An automation-parts distributor wants a small double-acting pneumatic cylinder to sell under its own label to builders of packing and assembly machines. Their operators change product sizes often. They must be able to shorten the outward stroke with hand tools while the home position stays where it is. The load runs on the machine's own guide. Worn cylinders are replaced whole.

Either end may be held in a 4 mm bracket plate with a 22 mm hole, by an M22 x 1.5 nut. The load screws onto an M10 x 1.25 male thread. Air comes through G1/8 fittings to ISO 16030, which need a 15 mm sealing face and 7.4 mm of full thread. Strap-on magnetic switches must sense the piston from outside. The air is filtered but not oiled. The machines stand indoors and are wiped with damp cloths.

The maker is a bar-turning shop with hand assembly. It has no tool for grooving end faces and stocks no bar finished to size.

| Target | Value |
|---|---|
| Yearly volume | 10,000 |
| Works price | 14 euros at most |
| Full stroke | 50 mm, +1/-0 |
| Outward end adjustable over | the whole 50 mm |
| Theoretical thrust, each way | 206 N at 0.5 MPa, 412 N at 1.0 MPa |
| Guided load, lifted at 0.5 MPa | 10 kg |
| Top speed | 800 mm/s |
| Blow taken by its own stops | 0.4 J at 1.0 MPa; the machine absorbs the rest |
| Working pressure; proof | 0.1 to 1.0 MPa; 1.5 MPa |
| Between mounting shoulders | 140 mm at most |
| Width, for a 40 mm pitch | 38 mm at most |
| Mass | 500 g at most |

**Design reasoning**

### Bore and rod from the thrust

A thrust of 206 N at 0.5 MPa needs 412 mm² of piston. The load's M10 thread asks for a 10 mm rod. A 25 mm bore then gives π/4 x (25² - 10²) = 412 mm². A 20 mm bore gives only 118 N, and a 12 mm rod in the 25 mm bore gives 189 N.

The 10 kg load weighs 98 N, so the thrust is 2.1 times the weight. The surplus covers friction and acceleration.

### Setting one end and leaving the other alone

| Question | Chosen | Rejected, and why |
|---|---|---|
| Where to adjust | Rod through both caps, with a stop on its rear end | A stop screw in the rear cap moves the home position |
| How to close the barrel | Thin tube rolled into grooves in the caps | A 1 mm pitch thread is 0.61 mm deep and leaves 0.14 mm of the 0.75 mm wall. Tie rods add rods, nuts and labour to the price |
| How to stop the piston | Elastomer bumpers | Air cushions with a 10 mm pocket at each end lengthen the body from 126 to 146 mm |
| How to hold the piston | Two rods screwed together, clamping it | Retaining rings on one long rod leave play, which hammers at each reversal |

The through rod also gives equal thrust both ways.

### Why the stop is a long sleeve

The adjusting thread must never run under the rear wiper. With the rod fully out, the ramp behind this thread stays 2.8 mm outside the rear nose. The return stroke then carries the thread's inner end to 56.7 mm from the nose. A short collar on that thread could not reach the nose at zero stroke.

The stop is therefore a 61 mm sleeve with a 6 mm pad. Only its last 12 mm is threaded, and the rest can pass over plain rod. At zero stroke 10 mm of thread is still engaged. Forty turns of 1.25 mm cover the range, and a thin nut locks the setting.

In steel the sleeve would weigh about 120 g instead of 41 g (15.3 cm³). That would take the cylinder from an estimated 453 g to about 532 g, so the sleeve is aluminium.

### Fitting the stroke into 126 mm

Each bumper's face lies 27.8 mm inside its mounting shoulder, and the piston set is 20 mm long. The free travel is 126 - 2 x 27.8 - 20 = 50.4 mm.

The piston and a magnet holder enclose a 4 mm ring magnet. The PTFE wear ring lies over the magnet, so the two share the same length. It is 8 mm wide and rests on aluminium at both edges. The magnet has 0.2 mm of end play, so the brittle ferrite is not clamped.

Each bumper stands 1.5 mm proud of its cap. I estimate a squeeze of 1.1 mm, still to be tested. It must absorb 0.4 J + 412 N x 1.1 mm = 0.85 J, which means a peak of about 1.5 kN for a linear spring.

A plain bumper would shut air off from most of the piston. Only the ring inside it, π/4 x (13.5² - 10²) = 65 mm², would be pressed, giving 32 N at 0.5 MPa. That cannot start a 98 N load, so four slots lead air outward. Even if the TPU between them seals, air then presses on about 240 mm² and gives 120 N.

### The joint in the middle of the rod

A shortened stroke ends with a pull on the joint between the rods. The working rod carries an M7 x 0.75 stud, tightened to 5 N m with locking compound. With a torque factor of 0.2, the preload is 5 / (0.2 x 0.007) = 3.6 kN, against the estimated 1.5 kN blow. The aluminium seats see 3,600 N / 23 mm² = 157 MPa. A blow on the return stroke can raise this to 5,100 / 23 = 222 MPa. That is too near the 240 MPa minimum yield of 6061-T6 to pass on an estimated blow: if the seats settle in test, smaller chamfers must widen them.

Tightening a nut must not work this joint loose. The working rod therefore has spanner flats outside the front nose, and the rear rod has a 5 mm hexagon socket in its tip. The socket can be reached at any sleeve setting.

### Ports, caps and barrel

The same cap serves both ends. Its port face lies 14.5 mm from the axis, the air passage round the rod has a 6.1 mm radius, and the port's chamfer, 10 mm wide on an 8.8 mm drilled hole, takes 0.6 mm. That leaves 14.5 - 6.1 - 0.6 = 7.8 mm of full thread, against the 7.4 mm required. There is no room for a floor, so the port is tapped right through into the passage.

The port also sets the head's diameter of 33 mm. On a 30 mm head, a face 13.5 mm from the axis would be only 13.1 mm across, with 6.8 mm of full thread, and fittings with wider seals might leak. A full 15 mm flat would sit lower and leave only 6.3 mm. The 33 mm head has room for a flat 15.7 mm across, so the 15 mm sealing face is whole.

At 800 mm/s the air flow is 412 mm² x 800 mm/s = 330 cm³/s. The ring passage has 39 mm², so the air moves at about 8.5 m/s there.

At proof pressure the barrel's hoop stress is 1.5 x 25 / (2 x 0.75) = 25 MPa. Stainless 304, which yields at about 205 MPa, bears that easily, resists damp wiping and lets the magnet's field through.

An ISO M22 nut, 34 mm across flats, can reach 39.3 mm over sharp corners and break the 38 mm limit. I use a special nut, 29 mm across flats and 33 mm over its trimmed corners.

### What each piece is made from

| Piece | Material | Process and its demands |
|---|---|---|
| Barrel | Stainless steel 304 | Cut from drawn tube and honed; wide lead-ins for the seals |
| End caps | Aluminium 6061-T6 | Turned in two chuckings, milled, anodised; the bumper's recess is open to the bore, as is the pad's in the sleeve, so no end face is grooved |
| Rods | Steel C45 | Turned, ground and chromed; ground undersize for plating |
| Piston, magnet holder | Aluminium 6061-T6 | Turned; the main seats cut in one chucking |
| Wear ring | PTFE | Turned from tube, split on a slant |
| Bumpers, stop pad | TPU | Injection moulded with 1° draft; snap barbs |
| Stop sleeve | Aluminium 6061-T6 | Turned, tapped, flats milled, anodised |
| Mounting nuts | Cold-heading steel C10C | Cold headed, tapped, nickel plated; the volume pays for dies |
| Label | PET | Die cut from adhesive film |

Bushes, seals, O-rings, the magnet, thin nuts, port plugs and thread protectors are bought. The bushes are PTFE-lined because the air carries no oil. How the NBR seals wear without it is to be tested. There are no cables, and the air hoses belong to the machine.

### Assembly ends with a permanent joint

1. Fit each cap with its bush, rod seal, bumper and O-ring.
2. Build the piston set on the working rod and screw on the rear rod.
3. Slide on the barrel, then the caps, with a thimble guiding the rod seals over threads and flats.
4. Roll both barrel ends into the caps.
5. Add the nuts, sleeve with pad, label, plugs and protectors.

The inside cannot be serviced, which suits whole replacement. The sleeve and its pad stay accessible.

### Check against the brief

| Target | Verdict |
|---|---|
| 10,000 a year | Not shown: bar turning, small moulds and one set of nut dies suit it, but the machine and assembly hours must be worked out |
| Works price | Not costed; served by the rolled closure, the shared cap and bought seals and bushes. It must be costed against the 14 euros before release |
| Stroke 50 +1/-0 | To be tested: 50.4 mm free, but 412 N may squeeze each bumper about 0.3 mm, which reaches 51.0 mm and leaves nothing for tolerances. Bumpers 0.1 mm prouder would leave 0.2 mm each way; the length tolerances must be worked out to fit |
| Adjustment over 50 mm | Met, with 10 mm of thread at the worst setting |
| Thrust | Met: 206 and 412 N, before friction |
| 10 kg load | Met in mid-stroke: 206 N against 98 N. Starting off a bumper is to be tested, with perhaps only 120 N before friction; if it sticks, the bumpers need wider slots |
| 800 mm/s | To be tested |
| 0.4 J blow | To be tested, on bumpers and pad |
| 0.1 MPa start | To be tested: 41 N is available against seal friction, but perhaps only 24 N when starting off a bumper |
| 1.0 and 1.5 MPa | Barrel wall met at 25 MPa against 205 MPa; rolled joints and seals to be tested |
| Shoulders | Met: 126 mm |
| Width | Met: 33 mm |
| Mass | Met by estimate, 453 g; to be weighed |
| M22 and M10 threads | Met; plate and nut use 11 mm of the 14 mm nose |
| G1/8 ports | Met by the dimensions: 7.8 mm of full thread, still to be gauged, and a whole 15 mm sealing face |
| Magnetic sensing | To be tested through 2.5 mm from magnet to outside |
| Damp wiping | To be tested |

The blow limit allows about 0.9 kg at 800 mm/s, or 10 kg at 270 mm/s; with the cylinder's own 0.27 kg of moving parts, each makes 0.37 J. Beyond that the machine's shock absorbers must stop the load. The rod can turn, lets a lifted load sink when air is lost, and is not meant to carry the load sideways. Before the cylinder is used for lifting, the machine's guide must therefore have a clamp that holds the load without air. The moving sleeve makes a pinch point at the rear nose, which the machine must guard. Clamp and guard are the machine builder's to fit. Both stay open until the distributor agrees to pass this on. An instruction sheet packed with each cylinder must demand both before air is connected; it is not in the model yet.

design.py (build123d, millimetres) builds the pieces and their assembly, and ends with product, the parts list, where each made piece names the folder of its shop programs. Its other words: bodies: what moves as one, the first standing still; joins: how the copies of a body hold; joints: a tree, each at 0 in the pose drawn; after: joints that move first; holds_by: the pair that keeps a setting, or hand, or load; loose: taken away before the rest moves; stops: copies that meet at the end of a range; order: each copy with the way it comes from, and how far; show: about six seconds of the product at work; stands: false if it is held, hung or bolted down; mounted: what a wall, door or bench holds; set: formed after fitting; yearly: how many are made in a year; spec: the ratings, loads, sizes and flows of such a product; drives: what moves each axis; tools: tool points with their payload.

FILE: design.py
"""Stainless mini air cylinder, MAJ 25 x 50-50-S: double acting, through rod, magnet, adjustable stroke."""
from math import degrees, radians, sqrt, tan

from build123d import *


# Ratings
BORE, ROD_D = 25, 10
STROKE, ADJUSTMENT = 50, 50
SET_STROKE = 40  # the sleeve as set; the rod stands out against it
BODY_L = 76 + STROKE  # between the mounting shoulders
FRONT_REACH, REAR_REACH = 44, 41 + ADJUSTMENT  # shoulder to tip, with that rod fully in
EDGE, LEAD_IN = 0.5, 0.3  # chamfers on outer edges and on fits
SEAL_LEAD = (0.5, 1.1)  # lead-in of a bore, wider than the fitted seal that enters it: radial, axial
FIT_LEAD = (0.35, 1)  # lead-in of the spigot: radial, axial; the bush seat takes only the axial one

# Barrel
BARREL_D = 26.5
BEAD_AT = 2.5  # rolled groove, from the cap
BEAD_R, BEAD_DEPTH = 1.5, 0.8  # half-round groove in the spigot
LABEL_L, LABEL_W, LABEL_R, LABEL_T = 36, 21, 1.5, 0.1

# End cap
CAP_D, CAP_L, CAP_CHAMFER = 33, 16, 2  # the chamfers keep the lips beside the port face low
CAP_AF, CAP_FLAT_L, CAP_RUNOUT = 27, 8, 30  # spanner flats and the angle at which they run out
CAP_RUNOUT_R = 3.5  # cutter's radius at the foot of the run-out
NOSE_D, NOSE_PITCH, NOSE_L, NOSE_CHAMFER = 22, 1.5, 14, 1.2  # M22 x 1.5
PILOT_D, PILOT_L = 21.9, 1  # centres the cylinder in its bracket
NOSE_RELIEF_D, NOSE_RELIEF_L = 19.7, 3  # thread relief under the nut's collar
SPIGOT_D, SPIGOT_L = 24.95, 10.3
MOUTH_D, MOUTH_L = 12, 1.5  # room for the wiper lip
GLAND_D, GLAND_L, LIP_SQUEEZE = 14, 4, 0.25  # groove for a 10 x 14 rod seal
THROAT_D, THROAT_L = 10.5, 1.5  # shoulder between seal and bush
BUSH_D, BUSH_L, BUSH_PRESS = 12, 10, 0.04  # ISO 3547 wrapped bush in an H7 seat
BUSH_BORE = 10.03  # as fitted
AIRWAY_D = 12.2  # ring gap round the rod from port to chamber
PORT_AT = 8
PORT_D, PORT_PITCH, PORT_DRILL = 9.728, 0.907, 8.8
PORT_FACE_D, PORT_THREAD_L, PORT_SINK_D = 15, 8.4, 10  # 7.8 of the thread is full, behind its chamfer
PORT_DEPTH = 11  # tapped right through into the airway, as a tap would not finish the thread above a floor

# O-rings, squeezed 20%
CORD, O_GROOVE_W, O_GAP = 1.5, 2, 1.2
CAP_RING_ID, CAP_RING_AT = 22.5, 6  # on the spigot, from the cap's head
ROD_RING_ID, ROD_RING_AT = 7.5, 2.8  # on the working rod, from its shoulder

# Bumper
BUMPER_OD, BUMPER_ID, BUMPER_T, BUMPER_PROUD = 21, 13.5, 3.5, 1.5  # gives 1.1 under the rated blow
BUMPER_BARB_D, BUMPER_BARB_L = 22.2, 0.9  # snaps behind the cap's lip
BUMPER_SLOTS, BUMPER_SLOT_W = 4, 2  # let air onto the whole piston while it lies against the bumper
BUMPER_SEAT_D = 21.2  # recess open to the bore, as the lathe has no face-grooving tool
BUMPER_GROOVE_D, BUMPER_GROOVE_W = 22.5, 1.1

# Rods, of bright drawn bar
CHROME, ROD_PLAY = 0.02, 0.02  # 10 f8 as plated. Ground and chromed here, as the shop has no ready chromed 10 mm bar
ROD_PITCH, ROD_THREAD_L, TIP_CHAMFER = 1.25, 22, 1  # M10 x 1.25
ROD_RELIEF_D, ROD_RELIEF_L, ROD_RAMP = 8.3, 2, 1.5  # the ramp leads the rod seal on
ROD_AF, ROD_FLAT_L = 8, 5  # the working rod's spanner flats, from the thread's root; they run out at 45 degrees, short of the wiper
ROD_FLAT_R, ROD_FLAT_LEAD = 0.4, 1.9  # their corners, and their start in the relief
ROD_TURN = 45
REAR_THREAD_L = 22.5 + ADJUSTMENT  # leaves the sleeve a full diameter of thread at no stroke
SHANK_D, SHANK_PLAY = 7, 0.03  # centres piston and holder; the play is that left after plating
STUD_D, STUD_PITCH, STUD_L, STUD_CHAMFER = 7, 0.75, 11, 0.6  # M7 x 0.75 joint between the rods, 5 N m with high-strength locking compound
STUD_RELIEF_D, STUD_RELIEF_L = 5.9, 2
STUD_TAP_L, STUD_DRILL_D, STUD_DRILL_L = 13, 6.3, 16
SOCKET_AF, SOCKET_L = 5.05, 7  # a 5 mm hexagon key, ISO 2936, holds the rear rod by its tip at any setting
SOCKET_DRILL_D, SOCKET_DRILL_L, CENTRE_D = 5.2, 9.5, 6.5  # the socket's pilot hole with chip room, and its 60 degree mouth

# Piston set
PISTON_D, PISTON_L, HOLDER_L = 24.6, 14, 6
PISTON_SOCKET, HOLDER_SOCKET = 6, 2.5  # depth of the rods' seats
SEAL_GROOVE_D, SEAL_GROOVE_W, SEAL_GROOVE_AT = 19, 2.7, 2.8  # for a 25 x 19 piston seal
SEAL_H, SEAL_W, SEAL_WAIST = 3.4, 2.2, 1.5  # its free section, squeezed 12%
MAGNET_OD, MAGNET_ID, MAGNET_T, MAGNET_PLAY = 21.5, 14, 4, 0.2
WEAR_OD, WEAR_ID, WEAR_W = 24.92, 22, 8
WEAR_GAP, WEAR_SCARF = 1.6, 30  # slanted cut
WEAR_SEAT_D, WEAR_PLAY = 21.93, 0.2

# Stroke stop
SLEEVE_D, SLEEVE_L, SLEEVE_AF, SLEEVE_FLAT_L = 21, 61, 19, 8.5
SLEEVE_BORE, SLEEVE_THREAD_L = 10.5, 12
RECESS_D, RECESS_L = 17, 3.5  # takes the pad's spigot
RECESS_GROOVE_D, RECESS_GROOVE_W = 18.3, 2
PAD_D, PAD_L, PAD_R = 20, 6, 0.8
PAD_BORE, PAD_SPIGOT_L, PAD_PRESS = 11, 3, 0.2
PAD_BARB_D, PAD_BARB_AT = 18, 1.7  # snaps into the sleeve's groove
DRAFT = 1

# Nuts
NUT_AF, NUT_CORNERS, NUT_T, NUT_BEVEL = 17, 19.2, 6, 30
MOUNT_AF, MOUNT_CORNERS, MOUNT_T, MOUNT_BEVEL = 29, 33, 7, 20
COLLAR_D, COLLAR_L, COLLAR_R = 28, 2, 0.8
MOUNT_GAP, MOUNT_TURN = 2.5, 30

# Shipping plugs and protectors
PLUG_FLANGE_D, PLUG_FLANGE_T, PLUG_HOLLOW, PLUG_FUNNEL = 12, 1.5, 5.5, 1
PLUG_D, PLUG_L, PLUG_FLOOR = 8.4, 4.5, 1
PLUG_RIBS, PLUG_RIB_W, PLUG_RIB_L, PLUG_RIB_D = 8, 0.8, 2.8, 9.8  # crush ribs bite into the thread
GUARD_D, GUARD_L, GUARD_R = 11.6, 17.5, 5
GUARD_BORE = 9.6  # stretches over the thread

# Sizes that follow
BARREL_L = BODY_L - 2 * CAP_L
BARREL_WALL = (BARREL_D - BORE) / 2
BEAD_CENTRE = BORE / 2 - BEAD_DEPTH + BEAD_R
CAP_END = -CAP_L - SPIGOT_L
GLAND_TOP = NOSE_L - MOUTH_L
BUSH_TOP = GLAND_TOP - GLAND_L - THROAT_L
PORT_FACE = AIRWAY_D / 2 + PORT_THREAD_L  # over the axis
ROD_GROUND_D, SHANK_TURNED_D = ROD_D - ROD_PLAY - 2 * CHROME, SHANK_D - SHANK_PLAY - 2 * CHROME
CAP_GROOVE_D, ROD_GROOVE_D = BORE - 2 * O_GAP, ROD_D - 2 * O_GAP
BUMPER_FACE = -CAP_END + BUMPER_PROUD  # from the mounting shoulder
STACK_L = PISTON_L + HOLDER_L
HUB_D, HUB_L = MAGNET_ID - MAGNET_PLAY, MAGNET_T + MAGNET_PLAY
WEAR_SEAT_L = (WEAR_W + WEAR_PLAY - HUB_L) / 2
FRONT_ROD_L = FRONT_REACH + (BODY_L + STROKE - STACK_L) / 2 + PISTON_SOCKET
REAR_ROD_L = REAR_REACH + (BODY_L + STROKE - STACK_L) / 2 + HOLDER_SOCKET
SHANK_L = STACK_L - PISTON_SOCKET - HOLDER_SOCKET - EDGE  # ends short, so that the rods clamp the stack
SHANK_CONE = (SHANK_TURNED_D - STUD_RELIEF_D) / 2  # leads from the stud's relief up to the shank
CENTRE_L = CENTRE_D / 2 / tan(radians(60 / 2))
AXIS_Z = MOUNT_CORNERS / 2

UP = (Align.CENTER, Align.CENTER, Align.MIN)
DOWN = (Align.CENTER, Align.CENTER, Align.MAX)


def rims(part, *places):
    """The round edges about the axis at each (diameter, z)."""
    return [edge for edge in part.edges().filter_by(GeomType.CIRCLE) for d, z in places
            if abs(2 * edge.radius - d) < 1e-3 and (edge.arc_center - Vector(0, 0, z)).length < 1e-3]


def half_section(*points):
    """A closed outline of (radius, z), to be revolved."""
    with BuildSketch(Plane.XZ, mode=Mode.PRIVATE) as section:
        with BuildLine():
            Polyline(*points, close=True)
        make_face()
    return section.sketch


def drill_point(d):
    return d / 2 / tan(radians(118 / 2))


def drilled(d, depth, mouth=0, way=1):
    """Section of a hole drilled along the axis from z = mouth."""
    return half_section((0, mouth), (d / 2, mouth), (d / 2, mouth + way * depth), (0, mouth + way * (depth + drill_point(d))))


def threaded_end(tip, length, d, tip_chamfer, relief_d, relief_l, way=1):
    """Outline of an outside thread from its tip to the end of its relief."""
    r, neck, root = d / 2, relief_d / 2, tip - way * length
    return [(r - tip_chamfer, tip), (r, tip - way * tip_chamfer), (r, root + way * relief_l),
            (neck, root + way * (relief_l - r + neck)), (neck, root)]


def rod_end(tip, length):
    """Outline of an M10 x 1.25 rod end, with the ramp up to the ground diameter."""
    return [*threaded_end(tip, length, ROD_D, TIP_CHAMFER, ROD_RELIEF_D, ROD_RELIEF_L), (ROD_GROUND_D / 2, tip - length - ROD_RAMP)]


def nose_end():
    return threaded_end(NOSE_L, NOSE_L - PILOT_L, NOSE_D, NOSE_CHAMFER, NOSE_RELIEF_D, NOSE_RELIEF_L)


def stud_end():
    return threaded_end(-SHANK_L - STUD_L, STUD_L, STUD_D, STUD_CHAMFER, STUD_RELIEF_D, STUD_RELIEF_L, way=-1)


def make_barrel(rolled=True):
    """Honed stainless tube about its middle. Its ends are rolled into the caps after fitting."""
    inner, outer, end = BORE / 2, BARREL_D / 2, BARREL_L / 2
    bead = end - BEAD_AT
    half = sqrt(BEAD_R**2 - (BEAD_R - BEAD_DEPTH) ** 2)
    flank = Vector(inner, half) + Vector(BEAD_CENTRE - inner, -half) * (BARREL_WALL / BEAD_R)
    with BuildPart() as barrel:
        with BuildSketch(Plane.XZ):
            with BuildLine():
                Polyline((inner, bead - half), (inner, 0), (outer, 0), (outer, bead - half))
                Polyline((outer, bead + half), (outer, end), (inner + SEAL_LEAD[0], end), (inner, end - SEAL_LEAD[1]), (inner, bead + half))
                if rolled:
                    ThreePointArc((inner, bead - half), (inner - BEAD_DEPTH, bead), (inner, bead + half))
                    ThreePointArc((flank.X, bead - flank.Y), (outer - BEAD_DEPTH, bead), (flank.X, bead + flank.Y))
                    for side in (1, -1):
                        TangentArc((outer, bead + side * half), (flank.X, bead + side * flank.Y), tangent=(0, -side))
                else:
                    for r in (inner, outer):
                        Line((r, bead - half), (r, bead + half))
            make_face()
            mirror(about=Plane.XZ)
        revolve(axis=Axis.Z)
    return barrel.part


def make_end_cap():
    """Origin on the mounting shoulder, nose toward +Z, port toward +X. Both ends take the same cap."""
    with BuildPart() as cap:
        # Nose, head and spigot
        revolve(half_section((0, NOSE_L), *nose_end(), (PILOT_D / 2, PILOT_L), (PILOT_D / 2, 0), (CAP_D / 2, 0), (CAP_D / 2, -CAP_L),
                             (SPIGOT_D / 2, -CAP_L), (SPIGOT_D / 2, CAP_END + FIT_LEAD[1]), (SPIGOT_D / 2 - FIT_LEAD[0], CAP_END), (0, CAP_END)), Axis.Z)
        chamfer(rims(cap, (CAP_D, 0), (CAP_D, -CAP_L)), CAP_CHAMFER)
        # Rod bore: throat, wiper mouth, bush seat and airway
        Hole(THROAT_D / 2)
        with Locations((0, 0, GLAND_TOP)):
            Cylinder(MOUTH_D / 2, MOUTH_L, align=UP, mode=Mode.SUBTRACT)
            Cylinder(GLAND_D / 2, GLAND_L, align=DOWN, mode=Mode.SUBTRACT)
        revolve(half_section((0, BUSH_TOP), (BUSH_D / 2, BUSH_TOP), (BUSH_D / 2, BUSH_TOP - BUSH_L), (AIRWAY_D / 2, BUSH_TOP - BUSH_L - FIT_LEAD[1]),
                             (AIRWAY_D / 2, CAP_END), (0, CAP_END)), Axis.Z, mode=Mode.SUBTRACT)
        # Undercut recess for the bumper
        floor = CAP_END + BUMPER_T - BUMPER_PROUD
        with Locations((0, 0, floor)):
            Cylinder(BUMPER_SEAT_D / 2, BUMPER_T, align=DOWN, mode=Mode.SUBTRACT)
            Cylinder(BUMPER_GROOVE_D / 2, BUMPER_GROOVE_W, align=DOWN, mode=Mode.SUBTRACT)
        chamfer(rims(cap, (MOUTH_D, NOSE_L), (AIRWAY_D, floor), (BUMPER_SEAT_D, CAP_END)), LEAD_IN)
        # Grooves for the barrel's bead and the O-ring
        with BuildSketch(Plane.XZ):
            with Locations((BEAD_CENTRE, -CAP_L - BEAD_AT)):
                Circle(BEAD_R)
            with Locations((CAP_GROOVE_D / 2, -CAP_L - CAP_RING_AT)):
                Rectangle(CORD, O_GROOVE_W, align=(Align.MIN, Align.CENTER))
        revolve(axis=Axis.Z, mode=Mode.SUBTRACT)
        # Spanner flats
        over = CAP_D - CAP_AF
        with BuildSketch(Plane.YZ) as flats:
            with BuildLine():
                Polyline((CAP_AF / 2, 0), (CAP_AF / 2, -CAP_FLAT_L), (CAP_AF / 2 + over, -CAP_FLAT_L - over / tan(radians(CAP_RUNOUT))),
                         (CAP_AF / 2 + over, 0), close=True)
            make_face()
            fillet(flats.vertices().sort_by_distance((CAP_AF / 2, -CAP_FLAT_L))[0], CAP_RUNOUT_R)
            mirror(about=Plane.YZ)
        extrude(amount=CAP_D / 2, both=True, mode=Mode.SUBTRACT)
        # G1/8 port with its sealing face, open into the airway
        with Locations(Plane((PORT_FACE, 0, -PORT_AT), x_dir=(0, 0, 1), z_dir=(1, 0, 0))):
            Cylinder(PORT_FACE_D / 2, CAP_D / 2, align=UP, mode=Mode.SUBTRACT)
            CounterSinkHole(PORT_D / 2, PORT_SINK_D / 2, PORT_DEPTH, 90)
    return cap.part


def make_working_rod():
    """Origin on the shoulder that bears on the piston, tip toward +Z."""
    root, rise = FRONT_ROD_L - ROD_THREAD_L, ROD_D - ROD_AF
    with BuildPart() as rod:
        revolve(half_section((0, FRONT_ROD_L), *rod_end(FRONT_ROD_L, ROD_THREAD_L), (ROD_GROUND_D / 2, 0), (SHANK_TURNED_D / 2, 0),
                             (SHANK_TURNED_D / 2, SHANK_CONE - SHANK_L), *stud_end()[::-1], (0, -SHANK_L - STUD_L)), Axis.Z)
        chamfer(rims(rod, (ROD_GROUND_D, 0)), LEAD_IN)
        # Groove for the O-ring that seals the rod in the piston
        with BuildSketch(Plane.XZ):
            with Locations((ROD_GROOVE_D / 2, ROD_RING_AT)):
                Rectangle(CORD, O_GROOVE_W, align=(Align.MIN, Align.CENTER))
        revolve(axis=Axis.Z, mode=Mode.SUBTRACT)
        # Spanner flats
        with BuildSketch(Plane.XZ) as flats:
            with BuildLine():
                Polyline((ROD_AF / 2, root + ROD_FLAT_LEAD), (ROD_AF / 2, root - ROD_FLAT_L), (ROD_AF / 2 + rise, root - ROD_FLAT_L - rise),
                         (ROD_AF / 2 + rise, root + ROD_FLAT_LEAD), close=True)
            make_face()
            fillet(flats.vertices().group_by(Axis.X)[0], ROD_FLAT_R)
            mirror(about=Plane.YZ)
        extrude(amount=ROD_D, both=True, mode=Mode.SUBTRACT)
    return rod.part


def make_rear_rod():
    """Origin on the end that bears on the magnet holder, tip toward +Z."""
    with BuildPart() as rod:
        revolve(half_section((0, REAR_ROD_L), *rod_end(REAR_ROD_L, REAR_THREAD_L), (ROD_GROUND_D / 2, 0), (0, 0)), Axis.Z)
        # Tapped hole for the working rod's stud
        revolve(drilled(STUD_DRILL_D, STUD_DRILL_L), Axis.Z, mode=Mode.SUBTRACT)
        Cylinder(STUD_D / 2, STUD_TAP_L, align=UP, mode=Mode.SUBTRACT)
        chamfer(rims(rod, (ROD_GROUND_D, 0), (STUD_D, 0)), LEAD_IN)
        # Hexagon socket in the tip
        revolve(drilled(SOCKET_DRILL_D, SOCKET_DRILL_L, REAR_ROD_L, -1), Axis.Z, mode=Mode.SUBTRACT)
        with Locations((0, 0, REAR_ROD_L)):
            Cone(0, CENTRE_D / 2, CENTRE_L, align=DOWN, mode=Mode.SUBTRACT)
        with BuildSketch(Plane.XY.offset(REAR_ROD_L)):
            RegularPolygon(SOCKET_AF / 2, 6, major_radius=False)
        extrude(amount=-SOCKET_L, mode=Mode.SUBTRACT)
    return rod.part


def make_piston():
    """Origin on the front face. Behind the seal it carries half of the wear ring's seat and the magnet's hub."""
    head = PISTON_L - HUB_L - WEAR_SEAT_L
    with BuildPart() as piston:
        Cylinder(PISTON_D / 2, head, align=UP)
        Cylinder(WEAR_SEAT_D / 2, PISTON_L - HUB_L, align=UP)
        Cylinder(HUB_D / 2, PISTON_L, align=UP)
        with BuildSketch(Plane.XZ):
            with Locations((SEAL_GROOVE_D / 2, SEAL_GROOVE_AT)):
                Rectangle((BORE - SEAL_GROOVE_D) / 2, SEAL_GROOVE_W, align=Align.MIN)
        revolve(axis=Axis.Z, mode=Mode.SUBTRACT)
        # Socket for the working rod and its O-ring
        Hole(SHANK_D / 2)
        revolve(half_section((0, 0), (ROD_D / 2 + SEAL_LEAD[0], 0), (ROD_D / 2, SEAL_LEAD[1]), (ROD_D / 2, PISTON_SOCKET), (0, PISTON_SOCKET)),
                Axis.Z, mode=Mode.SUBTRACT)
        chamfer(rims(piston, (PISTON_D, 0)), EDGE)
        chamfer(rims(piston, (WEAR_SEAT_D, PISTON_L - HUB_L), (HUB_D, PISTON_L), (SHANK_D, PISTON_SOCKET), (SHANK_D, PISTON_L)), LEAD_IN)
    return piston.part


def make_magnet_holder():
    """Origin on the face that bears on the piston's hub. It shuts in the magnet and the wear ring."""
    with BuildPart() as holder:
        Cylinder(WEAR_SEAT_D / 2, WEAR_SEAT_L, align=UP)
        with Locations((0, 0, HOLDER_L)):
            Cylinder(PISTON_D / 2, HOLDER_L - WEAR_SEAT_L, align=DOWN)
            CounterBoreHole(SHANK_D / 2, ROD_D / 2, HOLDER_SOCKET)
        chamfer(rims(holder, (PISTON_D, HOLDER_L)), EDGE)
        chamfer(rims(holder, (WEAR_SEAT_D, 0), (SHANK_D, 0), (ROD_D, HOLDER_L)), LEAD_IN)
    return holder.part


def make_wear_ring():
    """PTFE guide band about its middle plane. It is split on the slant, so that it traps no air."""
    with BuildPart() as ring:
        Cylinder(WEAR_OD / 2, WEAR_W)
        Hole(WEAR_ID / 2)
        chamfer(rims(ring, (WEAR_OD, -WEAR_W / 2), (WEAR_ID, -WEAR_W / 2), (WEAR_OD, WEAR_W / 2), (WEAR_ID, WEAR_W / 2)), LEAD_IN)
        with BuildSketch(Plane.YZ):
            Rectangle(WEAR_GAP, 2 * WEAR_W, rotation=WEAR_SCARF)
        extrude(amount=WEAR_OD, mode=Mode.SUBTRACT)
    return ring.part


def make_bumper():
    """Origin on the face that the piston meets."""
    slope, barb = tan(radians(DRAFT)), BUMPER_T - BUMPER_BARB_L
    with BuildPart() as bumper:
        revolve(half_section((BUMPER_ID / 2, 0), (BUMPER_OD / 2 - slope * barb, 0), (BUMPER_OD / 2, barb), (BUMPER_BARB_D / 2, barb),
                             (BUMPER_BARB_D / 2, barb + LEAD_IN), (BUMPER_OD / 2, BUMPER_T), (BUMPER_ID / 2 + slope * BUMPER_T, BUMPER_T)), Axis.Z)
        # Air slots
        with BuildSketch(*(Plane.YZ.rotated((0, 0, 360 * (k + 0.5) / BUMPER_SLOTS)) for k in range(BUMPER_SLOTS))):
            RectangleRounded(BUMPER_SLOT_W, 2 * BUMPER_PROUD, EDGE)
        extrude(amount=BUMPER_OD, mode=Mode.SUBTRACT)
    return bumper.part


def make_stop_sleeve():
    """Origin on the face behind the pad. Only the outer end is threaded; the rest passes over the plain rod."""
    with BuildPart() as sleeve:
        Cylinder(SLEEVE_D / 2, SLEEVE_L, align=UP)
        Hole(ROD_D / 2)
        revolve(drilled(SLEEVE_BORE, SLEEVE_L - SLEEVE_THREAD_L), Axis.Z, mode=Mode.SUBTRACT)
        with Locations((0, 0, RECESS_L)):
            Cylinder(RECESS_D / 2, RECESS_L, align=DOWN, mode=Mode.SUBTRACT)
            Cylinder(RECESS_GROOVE_D / 2, RECESS_GROOVE_W, align=DOWN, mode=Mode.SUBTRACT)
        chamfer(rims(sleeve, (SLEEVE_D, 0), (SLEEVE_D, SLEEVE_L)), EDGE)
        chamfer(rims(sleeve, (RECESS_D, 0), (SLEEVE_BORE, RECESS_L), (ROD_D, SLEEVE_L)), LEAD_IN)
        # Spanner flats
        with BuildSketch(Plane.XY.offset(SLEEVE_L)):
            with GridLocations(SLEEVE_AF + SLEEVE_D, 0, 2, 1):
                Rectangle(SLEEVE_D, SLEEVE_D)
        extrude(amount=-SLEEVE_FLAT_L, mode=Mode.SUBTRACT)
    return sleeve.part


def make_stop_pad():
    """Origin on the shoulder that bears on the sleeve; the striking face looks toward +Z."""
    slope, spigot = tan(radians(DRAFT)), RECESS_D + PAD_PRESS
    face_d = PAD_D - 2 * slope * PAD_L
    with BuildPart() as pad:
        revolve(half_section((PAD_BORE / 2, PAD_L), (face_d / 2, PAD_L), (PAD_D / 2, 0), (spigot / 2, 0), (spigot / 2, -PAD_BARB_AT),
                             (PAD_BARB_D / 2, -PAD_BARB_AT), (PAD_BARB_D / 2, -PAD_BARB_AT - LEAD_IN), (RECESS_D / 2 - LEAD_IN, -PAD_SPIGOT_L),
                             (PAD_BORE / 2 + slope * (PAD_L + PAD_SPIGOT_L), -PAD_SPIGOT_L)), Axis.Z)
        fillet(rims(pad, (face_d, PAD_L)), PAD_R)
    return pad.part


def bevelled_ring(af, corners, bevel, z0, z1):
    """Section that takes the corners off a hexagon on both faces."""
    land, reach = af / 2 - LEAD_IN, corners / 2
    drop = (reach - land) * tan(radians(bevel))
    return [(0, z0), (land, z0), (reach, z0 + drop), (reach, z1 - drop), (land, z1), (0, z1)]


def make_rod_nut():
    """M10 x 1.25 thin nut, JIS B 1181 type 3; it is also the sleeve's lock nut."""
    with BuildPart() as nut:
        with BuildSketch():
            RegularPolygon(NUT_AF / 2, 6, major_radius=False)
        extrude(amount=NUT_T)
        revolve(half_section(*bevelled_ring(NUT_AF, NUT_CORNERS, NUT_BEVEL, 0, NUT_T)), Axis.Z, mode=Mode.INTERSECT)
        Hole(ROD_D / 2)
        chamfer(rims(nut, (ROD_D, 0), (ROD_D, NUT_T)), LEAD_IN)
    return nut.part


def make_mounting_nut():
    """M22 x 1.5 nut. Origin on the round collar, which bears on the bracket."""
    with BuildPart() as nut:
        with BuildSketch(Plane.XY.offset(COLLAR_L)):
            RegularPolygon(MOUNT_AF / 2, 6, major_radius=False)
        extrude(amount=MOUNT_T - COLLAR_L)
        revolve(half_section(*bevelled_ring(MOUNT_AF, MOUNT_CORNERS, MOUNT_BEVEL, COLLAR_L, MOUNT_T)), Axis.Z, mode=Mode.INTERSECT)
        Cylinder(COLLAR_D / 2, COLLAR_L, align=UP)
        Hole(NOSE_D / 2)
        fillet(rims(nut, (COLLAR_D, 0)), COLLAR_R)
        chamfer(rims(nut, (NOSE_D, 0), (NOSE_D, MOUNT_T)), LEAD_IN)
    return nut.part


def make_port_plug():
    """Push-in plug for a G1/8 port. Origin under the flange, hollow toward +Z."""
    taper = PLUG_L * tan(radians(DRAFT))
    rib_root = PLUG_D / 2 - LEAD_IN
    with BuildPart() as rib:
        extrude(half_section((rib_root, 0), (PLUG_RIB_D / 2, 0), (PLUG_RIB_D / 2, -PLUG_RIB_L), (rib_root, EDGE - PLUG_L)), PLUG_RIB_W / 2, both=True)
    with BuildPart() as plug:
        Cone(PLUG_D / 2 - taper, PLUG_D / 2, PLUG_L, align=DOWN)
        Cylinder(PLUG_FLANGE_D / 2, PLUG_FLANGE_T, align=UP)
        with Locations((0, 0, PLUG_FLANGE_T)):
            CounterSinkHole(PLUG_HOLLOW / 2, PLUG_HOLLOW / 2 + PLUG_FUNNEL, PLUG_FLANGE_T + PLUG_L - PLUG_FLOOR, 90)
        fillet(rims(plug, (PLUG_FLANGE_D, PLUG_FLANGE_T), (PLUG_D - 2 * taper, -PLUG_L)), EDGE)
        with PolarLocations(0, PLUG_RIBS):
            add(rib.part)
    return plug.part


def make_thread_protector():
    """Soft domed cap for an M10 thread. Origin at its mouth."""
    wall = (GUARD_D - GUARD_BORE) / 2
    with BuildPart() as guard:
        with BuildSketch(Plane.XZ):
            RectangleRounded(GUARD_D, 2 * GUARD_L, GUARD_R)
            RectangleRounded(GUARD_BORE, 2 * (GUARD_L - wall), GUARD_R - wall, mode=Mode.SUBTRACT)
            Rectangle(GUARD_D, GUARD_L, align=Align.MIN, mode=Mode.INTERSECT)
        revolve(axis=Axis.Z)
        chamfer(rims(guard, (GUARD_BORE, 0)), LEAD_IN)
    return guard.part


def make_label():
    """Blank self-adhesive rating label, curved to the barrel, facing +X."""
    wrap = degrees(2 * LABEL_W / BARREL_D)
    with BuildPart() as label:
        with BuildSketch(Plane.XZ.rotated((0, 0, -wrap / 2))):
            with Locations((BARREL_D / 2, 0)):
                Rectangle(LABEL_T, LABEL_L, align=(Align.MIN, Align.CENTER))
        revolve(axis=Axis.Z, revolution_arc=wrap)
        fillet(label.edges().sort_by(SortBy.LENGTH)[:4], LABEL_R)
    return label.part


def make_rod_bush():
    with BuildPart() as bush:
        Cylinder((BUSH_D + BUSH_PRESS) / 2, BUSH_L, align=DOWN)
        Hole(BUSH_BORE / 2)
        chamfer(rims(bush, *((d, z) for d in (BUSH_BORE, BUSH_D + BUSH_PRESS) for z in (0, -BUSH_L))), LEAD_IN)
    return bush.part


def make_rod_seal():
    """U-cup with a wiper, drawn free. Origin on its heel; the lips open toward the pressure at -Z."""
    rod, gland, lips = ROD_D / 2, GLAND_D / 2, EDGE - GLAND_L
    middle, wiper = (rod + gland) / 2, MOUTH_L - LEAD_IN
    with BuildPart() as seal:
        revolve(half_section((gland, 0), (gland, lips / 2), (gland + LIP_SQUEEZE, lips + EDGE), (gland, lips), (rod, lips),
                             (rod - LIP_SQUEEZE, lips + EDGE), (rod, lips / 2), (rod + LIP_SQUEEZE, 0), (rod - LIP_SQUEEZE / 2, wiper),
                             (rod + EDGE, wiper), (middle - LIP_SQUEEZE / 2, 0)), Axis.Z)
        revolve(half_section((middle - EDGE, lips), (middle + EDGE, lips), (middle + LIP_SQUEEZE, lips / 2), (middle - LIP_SQUEEZE, lips / 2)),
                Axis.Z, mode=Mode.SUBTRACT)
    return seal.part


def make_piston_seal():
    """Compact two-way seal, drawn free about its middle plane. Its waist holds grease."""
    middle = (BORE + SEAL_GROOVE_D) / 4
    with BuildPart() as seal:
        with BuildSketch(Plane.XZ):
            with Locations((middle, 0)):
                RectangleRounded(SEAL_H, SEAL_W, SEAL_WAIST / 2)
                with GridLocations(0, SEAL_WAIST + 2 * EDGE, 1, 2):
                    Circle(EDGE, mode=Mode.SUBTRACT)
        revolve(axis=Axis.Z)
    return seal.part


def make_magnet_ring():
    with BuildPart() as magnet:
        Cylinder(MAGNET_OD / 2, MAGNET_T)
        Hole(MAGNET_ID / 2)
        chamfer(rims(magnet, (MAGNET_ID, MAGNET_T / 2), (MAGNET_ID, -MAGNET_T / 2)), LEAD_IN)
    return magnet.part


def make_o_ring(inside):
    with BuildPart() as ring:
        Torus((inside + CORD) / 2, CORD / 2)
    return ring.part


def on_axis(x, way=1, turn=0):
    """A place on the cylinder's axis: the piece's +Z points along way, its +X to the port side."""
    return Location(Plane((x, 0, AXIS_Z), x_dir=(0, -1, 0), z_dir=(way, 0, 0))) * Rot(0, 0, turn)


def in_port(x):
    return Location((x, -PORT_FACE, AXIS_Z), (90, 0, 0))


# Places along the axis, from the barrel's middle; the working rod points to -x
ENDS = (-1, 1)
SHOULDER_X = BODY_L / 2
PORT_X = SHOULDER_X - PORT_AT
BUMPER_X = SHOULDER_X - BUMPER_FACE
PISTON_X = (STROKE - STACK_L) / 2 - SET_STROKE
MAGNET_X = PISTON_X + PISTON_L - HUB_L / 2
FRONT_ROD_X, REAR_ROD_X = PISTON_X + PISTON_SOCKET, PISTON_X + STACK_L - HOLDER_SOCKET
FRONT_TIP_X, REAR_TIP_X = FRONT_ROD_X - FRONT_ROD_L, REAR_ROD_X + REAR_ROD_L
SLEEVE_X = SHOULDER_X + NOSE_L + PAD_L
LOCK_NUT_X = SLEEVE_X + SLEEVE_L
FREE_THREAD = REAR_TIP_X - LOCK_NUT_X - NUT_T  # under each protector
ROD_NUT_X = FRONT_TIP_X + FREE_THREAD

if __name__ == "__main__":
    cap, bush, rod_seal, bumper, cap_ring = make_end_cap(), make_rod_bush(), make_rod_seal(), make_bumper(), make_o_ring(CAP_RING_ID)
    mounting_nut, nut, plug, protector = make_mounting_nut(), make_rod_nut(), make_port_plug(), make_thread_protector()
    assembly = Compound(children=[
        on_axis(0) * make_barrel(),  # Barrel-1
        on_axis(0) * make_label(),  # Label-1
        *[on_axis(end * SHOULDER_X, end) * cap for end in ENDS],  # End cap
        *[on_axis(end * (SHOULDER_X + BUSH_TOP), end) * bush for end in ENDS],  # Rod bush
        *[on_axis(end * (SHOULDER_X + GLAND_TOP), end) * rod_seal for end in ENDS],  # Rod seal
        *[on_axis(end * (BARREL_L / 2 - CAP_RING_AT), end) * cap_ring for end in ENDS],  # Cap O-ring
        *[on_axis(end * BUMPER_X, end) * bumper for end in ENDS],  # Bumper
        *[on_axis(end * (SHOULDER_X + MOUNT_GAP), end, MOUNT_TURN) * mounting_nut for end in ENDS],  # Mounting nut
        *[in_port(end * PORT_X) * plug for end in ENDS],  # Port plug
        on_axis(FRONT_ROD_X, -1, ROD_TURN) * make_working_rod(),  # Working rod-1
        on_axis(FRONT_ROD_X - ROD_RING_AT) * make_o_ring(ROD_RING_ID),  # Piston O-ring-1
        on_axis(PISTON_X) * make_piston(),  # Piston-1
        on_axis(PISTON_X + SEAL_GROOVE_AT + SEAL_GROOVE_W / 2) * make_piston_seal(),  # Piston seal-1
        on_axis(MAGNET_X) * make_magnet_ring(),  # Magnet ring-1
        on_axis(MAGNET_X) * make_wear_ring(),  # Wear ring-1
        on_axis(PISTON_X + PISTON_L) * make_magnet_holder(),  # Magnet holder-1
        on_axis(REAR_ROD_X) * make_rear_rod(),  # Rear rod-1
        on_axis(SLEEVE_X, -1) * make_stop_pad(),  # Stop pad-1
        on_axis(SLEEVE_X) * make_stop_sleeve(),  # Stop sleeve-1
        on_axis(LOCK_NUT_X) * nut,  # Lock nut-1
        on_axis(ROD_NUT_X) * nut,  # Rod nut-1
        on_axis(ROD_NUT_X, -1) * protector,  # Thread protector-1
        on_axis(LOCK_NUT_X + NUT_T) * protector,  # Thread protector-2
    ])


def point(x, y=0):
    return [x, y, AXIS_Z]


def screwed(mm):
    """Degrees that move the sleeve or its nut so far along the rear rod."""
    return 360 * mm / ROD_PITCH


def thread(male, d, pitch, z0, z1):
    return {"male": male, "d": d, "pitch": pitch, "from": [0, 0, z0], "to": [0, 0, z1]}


def cap_group(name, n, end):
    outside, inside = [end, 0, 0], [-end, 0, 0]
    return {"group": name, "steps": [
        {"put": [f"End cap-{n}"]},
        {"put": [f"Rod bush-{n}"], "from": inside, "travel": 40},
        {"put": [f"Rod seal-{n}"], "from": outside, "travel": 10},
        {"put": [f"Bumper-{n}"], "from": inside, "travel": 10},
        {"put": [f"Cap O-ring-{n}"], "from": inside, "travel": 12}]}


FRONT, REAR, PORT_SIDE = [-1, 0, 0], [1, 0, 0], [0, -1, 0]
OVERTRAVEL = (2 * BUMPER_X - STACK_L - STROKE) / 2  # at each bumper: the stroke is 50 +1/0
FULLY_IN, FULLY_OUT = -SET_STROKE - OVERTRAVEL, STROKE - SET_STROKE + OVERTRAVEL
FULL, SHUT, FREED = screwed(FULLY_OUT), screwed(FULLY_IN), screwed(FULLY_OUT + ROD_PITCH)
PULL_OFF = 20
CLEAR_BORE = 3  # carries the air for the full speed at under 50 m/s
RATED_N, PEAK_N, WORKING_BAR, PROOF_BAR = 206, 412, 10, 15  # 412 mm2 of piston at 0.5 and 1.0 MPa
ALUMINIUM = "aluminium 6061-T6"
THIN_NUT = {"bought": "hexagon thin nut M10 x 1.25, 17 x 6, JIS B 1181 type 3, nickel plated", "material": "cold-heading steel C10C", "finish": "nickel",
            "grams": 8, "threads": [thread(False, ROD_D, ROD_PITCH, 0, NUT_T)]}

product = {
    "name": "Stainless mini air cylinder MAJ 25 x 50-50-S with adjustable stroke",
    "yearly": 10000,
    "pieces": {
        "Barrel": {"folder": "barrel", "material": "stainless steel 304", "finish": "stainless steel", "set": True},
        "End cap": {"folder": "end_cap", "material": ALUMINIUM, "finish": "anodised aluminium", "threads": [
            thread(True, NOSE_D, NOSE_PITCH, NOSE_L, PILOT_L + NOSE_RELIEF_L),
            {"male": False, "d": PORT_D, "pitch": PORT_PITCH, "from": [PORT_FACE, 0, -PORT_AT], "to": [PORT_FACE - PORT_THREAD_L, 0, -PORT_AT]}]},
        "Working rod": {"folder": "working_rod", "material": "steel C45", "finish": "chrome", "threads": [
            thread(True, ROD_D, ROD_PITCH, FRONT_ROD_L, FRONT_ROD_L - ROD_THREAD_L + ROD_RELIEF_L),
            thread(True, STUD_D, STUD_PITCH, -SHANK_L - STUD_L, -SHANK_L - STUD_RELIEF_L)]},
        "Rear rod": {"folder": "rear_rod", "material": "steel C45", "finish": "chrome", "threads": [
            thread(True, ROD_D, ROD_PITCH, REAR_ROD_L, REAR_ROD_L - REAR_THREAD_L + ROD_RELIEF_L),
            thread(False, STUD_D, STUD_PITCH, 0, STUD_TAP_L)]},
        "Piston": {"folder": "piston", "material": ALUMINIUM, "finish": "aluminium"},
        "Magnet holder": {"folder": "magnet_holder", "material": ALUMINIUM, "finish": "aluminium"},
        "Wear ring": {"folder": "wear_ring", "material": "PTFE", "finish": "white plastic"},
        "Bumper": {"folder": "bumper", "material": "TPU", "finish": "black plastic"},
        "Stop sleeve": {"folder": "stop_sleeve", "material": ALUMINIUM, "finish": "anodised aluminium",
                        "threads": [thread(False, ROD_D, ROD_PITCH, SLEEVE_L, SLEEVE_L - SLEEVE_THREAD_L)]},
        "Stop pad": {"folder": "stop_pad", "material": "TPU", "finish": "#7c807b plastic"},
        "Mounting nut": {"folder": "mounting_nut", "material": "cold-heading steel C10C", "finish": "nickel",
                         "threads": [thread(False, NOSE_D, NOSE_PITCH, 0, MOUNT_T)]},
        "Label": {"folder": "label", "material": "PET", "finish": "#d9d5cc plastic"},
        "Rod nut": THIN_NUT,
        "Lock nut": THIN_NUT,
        "Port plug": {"bought": "ribbed push-in dust plug for a 1/8 inch port, LDPE", "material": "LDPE", "finish": "#14248c plastic", "grams": 0.3},
        "Thread protector": {"bought": "soft round-end cap for a 10 mm thread, 17.5 long", "material": "TPE", "finish": "#122a8a plastic", "grams": 0.6},
        "Rod bush": {"bought": "wrapped PTFE-lined bronze bush 10 x 12 x 10, ISO 3547", "material": "phosphor bronze", "finish": "bronze", "grams": 2.7},
        "Rod seal": {"bought": "pneumatic rod lip seal with wiper 10 x 14, NBR", "material": "rubber NBR", "finish": "dark red rubber", "grams": 0.3},
        "Piston seal": {"bought": "compact two-way pneumatic piston seal 25 x 19 x 2.2, NBR", "material": "rubber NBR", "finish": "black rubber", "grams": 0.6},
        "Magnet ring": {"bought": "bonded ferrite ring magnet 21.5 x 14 x 4, axial poles", "material": "ferrite", "finish": "#3a302c plastic", "grams": 3},
        "Cap O-ring": {"bought": f"ORING {CAP_RING_ID}x{CORD}", "material": "rubber NBR"},
        "Piston O-ring": {"bought": f"ORING {ROD_RING_ID}x{CORD}", "material": "rubber NBR"},
    },
    "bodies": {
        "body": ["Barrel-1"],
        "rod": ["Working rod-1", "Piston O-ring-1", "Piston-1", "Piston seal-1", "Magnet ring-1", "Wear ring-1", "Magnet holder-1", "Rear rod-1", "Rod nut-1"],
        "sleeve": ["Stop sleeve-1", "Stop pad-1"],
        "lock nut": ["Lock nut-1"],
        "front plug": ["Port plug-1"], "rear plug": ["Port plug-2"],
        "front protector": ["Thread protector-1"], "rear protector": ["Thread protector-2"],
    },
    "joins": [
        *[["Barrel-1", f"End cap-{n}", "crimp"] for n in (1, 2)],
        *[[f"Rod bush-{n}", f"End cap-{n}", "press"] for n in (1, 2)],
        *[[f"Bumper-{n}", f"End cap-{n}", "snap"] for n in (1, 2)],
        ["Stop pad-1", "Stop sleeve-1", "snap"],
        ["Rear rod-1", "Working rod-1", "glue"],  # locking compound in the stud's thread
        ["Label-1", "Barrel-1", "glue"],
    ],
    "joints": [
        {"name": "stroke", "type": "slide", "on": "body", "moves": "rod", "at": point(MAGNET_X), "axis": FRONT,
         "range": [FULLY_IN, FULLY_OUT], "after": {"lock": FULL, "setting": FULL}},
        {"name": "setting", "type": "screw", "on": "rod", "moves": "sleeve", "at": point(LOCK_NUT_X - SLEEVE_THREAD_L / 2), "axis": REAR, "pitch": ROD_PITCH,
         "range": [SHUT, FULL], "after": {"stroke": FULLY_IN, "lock": FREED}, "holds_by": ["Lock nut-1", "Stop sleeve-1"]},
        # The lock nut takes 10 N m, with the sleeve held by its flats or the rear rod by its socket, so no torque passes the joint between the rods
        {"name": "lock", "type": "screw", "on": "rod", "moves": "lock nut", "at": point(LOCK_NUT_X + NUT_T / 2), "axis": REAR, "pitch": ROD_PITCH,
         "range": [SHUT, FREED], "after": {"stroke": FULLY_IN, "setting": SHUT}, "holds_by": ["Lock nut-1", "Stop sleeve-1"]},
        # Shipping plugs and protectors only stick in place, and are pulled off before use
        {"name": "front plug off", "type": "slide", "on": "body", "moves": "front plug", "at": point(-PORT_X, -PORT_FACE), "axis": PORT_SIDE, "range": [0, PULL_OFF], "loose": True},
        {"name": "rear plug off", "type": "slide", "on": "body", "moves": "rear plug", "at": point(PORT_X, -PORT_FACE), "axis": PORT_SIDE, "range": [0, PULL_OFF], "loose": True},
        {"name": "front protector off", "type": "slide", "on": "rod", "moves": "front protector", "at": point(FRONT_TIP_X), "axis": FRONT, "range": [0, PULL_OFF], "loose": True},
        {"name": "rear protector off", "type": "slide", "on": "rod", "moves": "rear protector", "at": point(REAR_TIP_X), "axis": REAR, "range": [0, PULL_OFF], "loose": True},
    ],
    # At any shorter setting the pad meets the rear nose first (a pinch point, which the host guards); only the ends of the ranges are listed
    "stops": [
        {"joint": "stroke", "at": FULLY_IN, "between": ["Magnet holder-1", "Bumper-2"]},
        {"joint": "stroke", "at": FULLY_OUT, "between": ["Piston-1", "Bumper-1"]},
        {"joint": "setting", "at": SHUT, "between": ["Stop pad-1", "End cap-2"]},
    ],
    # Supply: filtered air at 0.1 to 1.0 MPa from the host's 5/2 valve. The rear port extends, the front port retracts. There are no electrics.
    # Rated blow on the bumpers and the pad: 0.4 J at up to 1.0 MPa. That is the full speed with 0.9 kg, or the full payload at 270 mm/s,
    # as set by the host's meter-out flow controls. The series has no air cushion: beyond that, the host's shock absorbers stop the load.
    "drives": [{"joint": "stroke", "by": ["Barrel-1", "Piston-1"], "rated": RATED_N, "peak": PEAK_N, "speed": 800, "brake": False}],
    "tools": [{"on": "Working rod-1", "at": point(FRONT_TIP_X), "payload_kg": 10}],  # lifted along the axis at 0.5 MPa, on the host's own guide
    "order": [
        cap_group("front cap", 1, -1),
        cap_group("rear cap", 2, 1),
        {"group": "rod set", "steps": [
            {"put": ["Working rod-1"]},
            {"put": ["Piston O-ring-1"], "from": REAR, "travel": 30},
            {"put": ["Piston-1"], "from": REAR, "travel": 35},
            {"put": ["Magnet ring-1"], "from": REAR, "travel": 25},
            {"put": ["Piston seal-1"], "from": REAR, "travel": 30},
            {"put": ["Wear ring-1"], "from": REAR, "travel": 25},
            {"put": ["Magnet holder-1"], "from": REAR, "travel": 20},
            {"put": ["Rear rod-1"], "from": REAR, "travel": 20}]},
        {"group": "stroke stop", "steps": [{"put": ["Stop sleeve-1"]}, {"put": ["Stop pad-1"], "from": FRONT, "travel": 10}]},
        {"put": ["@rod set"]},
        {"put": ["Barrel-1"], "from": FRONT, "travel": 200},
        # The rod seals pass threads and flats on a thimble; the barrel is rolled once both caps are in
        {"put": ["@front cap"], "from": FRONT, "travel": 120},
        {"put": ["@rear cap"], "from": REAR, "travel": 135},
        {"put": ["Mounting nut-1"], "from": FRONT, "travel": 90},
        {"put": ["Mounting nut-2"], "from": REAR, "travel": 105},
        {"put": ["@stroke stop"], "from": REAR, "travel": 95},
        {"put": ["Lock nut-1"], "from": REAR, "travel": 25},
        {"put": ["Rod nut-1"], "from": FRONT, "travel": 25},
        {"put": ["Label-1"], "from": PORT_SIDE, "travel": 15},
        {"put": ["Port plug-1", "Port plug-2"], "from": PORT_SIDE, "travel": 15},
        {"put": ["Thread protector-1"], "from": FRONT, "travel": 20},
        {"put": ["Thread protector-2"], "from": REAR, "travel": 20},
    ],
    "show": [
        {"move": {f"{end} {piece} off": PULL_OFF for end in ("front", "rear") for piece in ("plug", "protector")}, "seconds": 0.6},
        {"move": {"stroke": FULLY_IN}, "seconds": 0.6},
        {"move": {"stroke": 0}, "seconds": 0.6},
        {"move": {"stroke": FULLY_IN}, "seconds": 0.6},
        {"move": {"lock": FREED}, "seconds": 0.7},
        {"move": {"setting": FULL}, "seconds": 0.9},
        {"move": {"lock": FULL}, "seconds": 0.3},
        {"move": {"stroke": FULLY_OUT}, "seconds": 0.7},
        {"move": {"stroke": FULLY_IN}, "seconds": 0.7},
        {"move": {"stroke": FULLY_OUT}, "seconds": 0.7},
    ],
    "stands": False,
    "mounted": ["End cap-1", "End cap-2"],  # in the host's brackets; until then the mounting nuts and the rod nut are only run on
    "spec": {
        "size": [318, CAP_D / 2 + PORT_FACE + PLUG_FLANGE_T, MOUNT_CORNERS],
        "grams": 453,
        "mates": [["End cap-1", "G1/8"], ["End cap-2", "G1/8"], ["End cap-1", "M22x1.5"], ["End cap-2", "M22x1.5"], ["Working rod-1", "M10x1.25"]],
        "work": [{"drive": "stroke", "by": "fluid", "out": "stroke", "travel": STROKE, "newtons": RATED_N, "rated": PEAK_N}],
        "loads": [{"in": "Barrel-1", "bar": PROOF_BAR}, {"joint": "stroke", "newtons": PEAK_N}, {"on": "Piston-1", "newtons": PEAK_N, "way": FRONT}],
        "flows": [{"of": "air", "bar": WORKING_BAR, "in": point(end * PORT_X, -AIRWAY_D / 2 - 2),
                   "out": point(end * (BUMPER_X - FULLY_OUT / 2), -(BORE + ROD_D) / 4), "bore": CLEAR_BORE} for end in ENDS],
    },
}
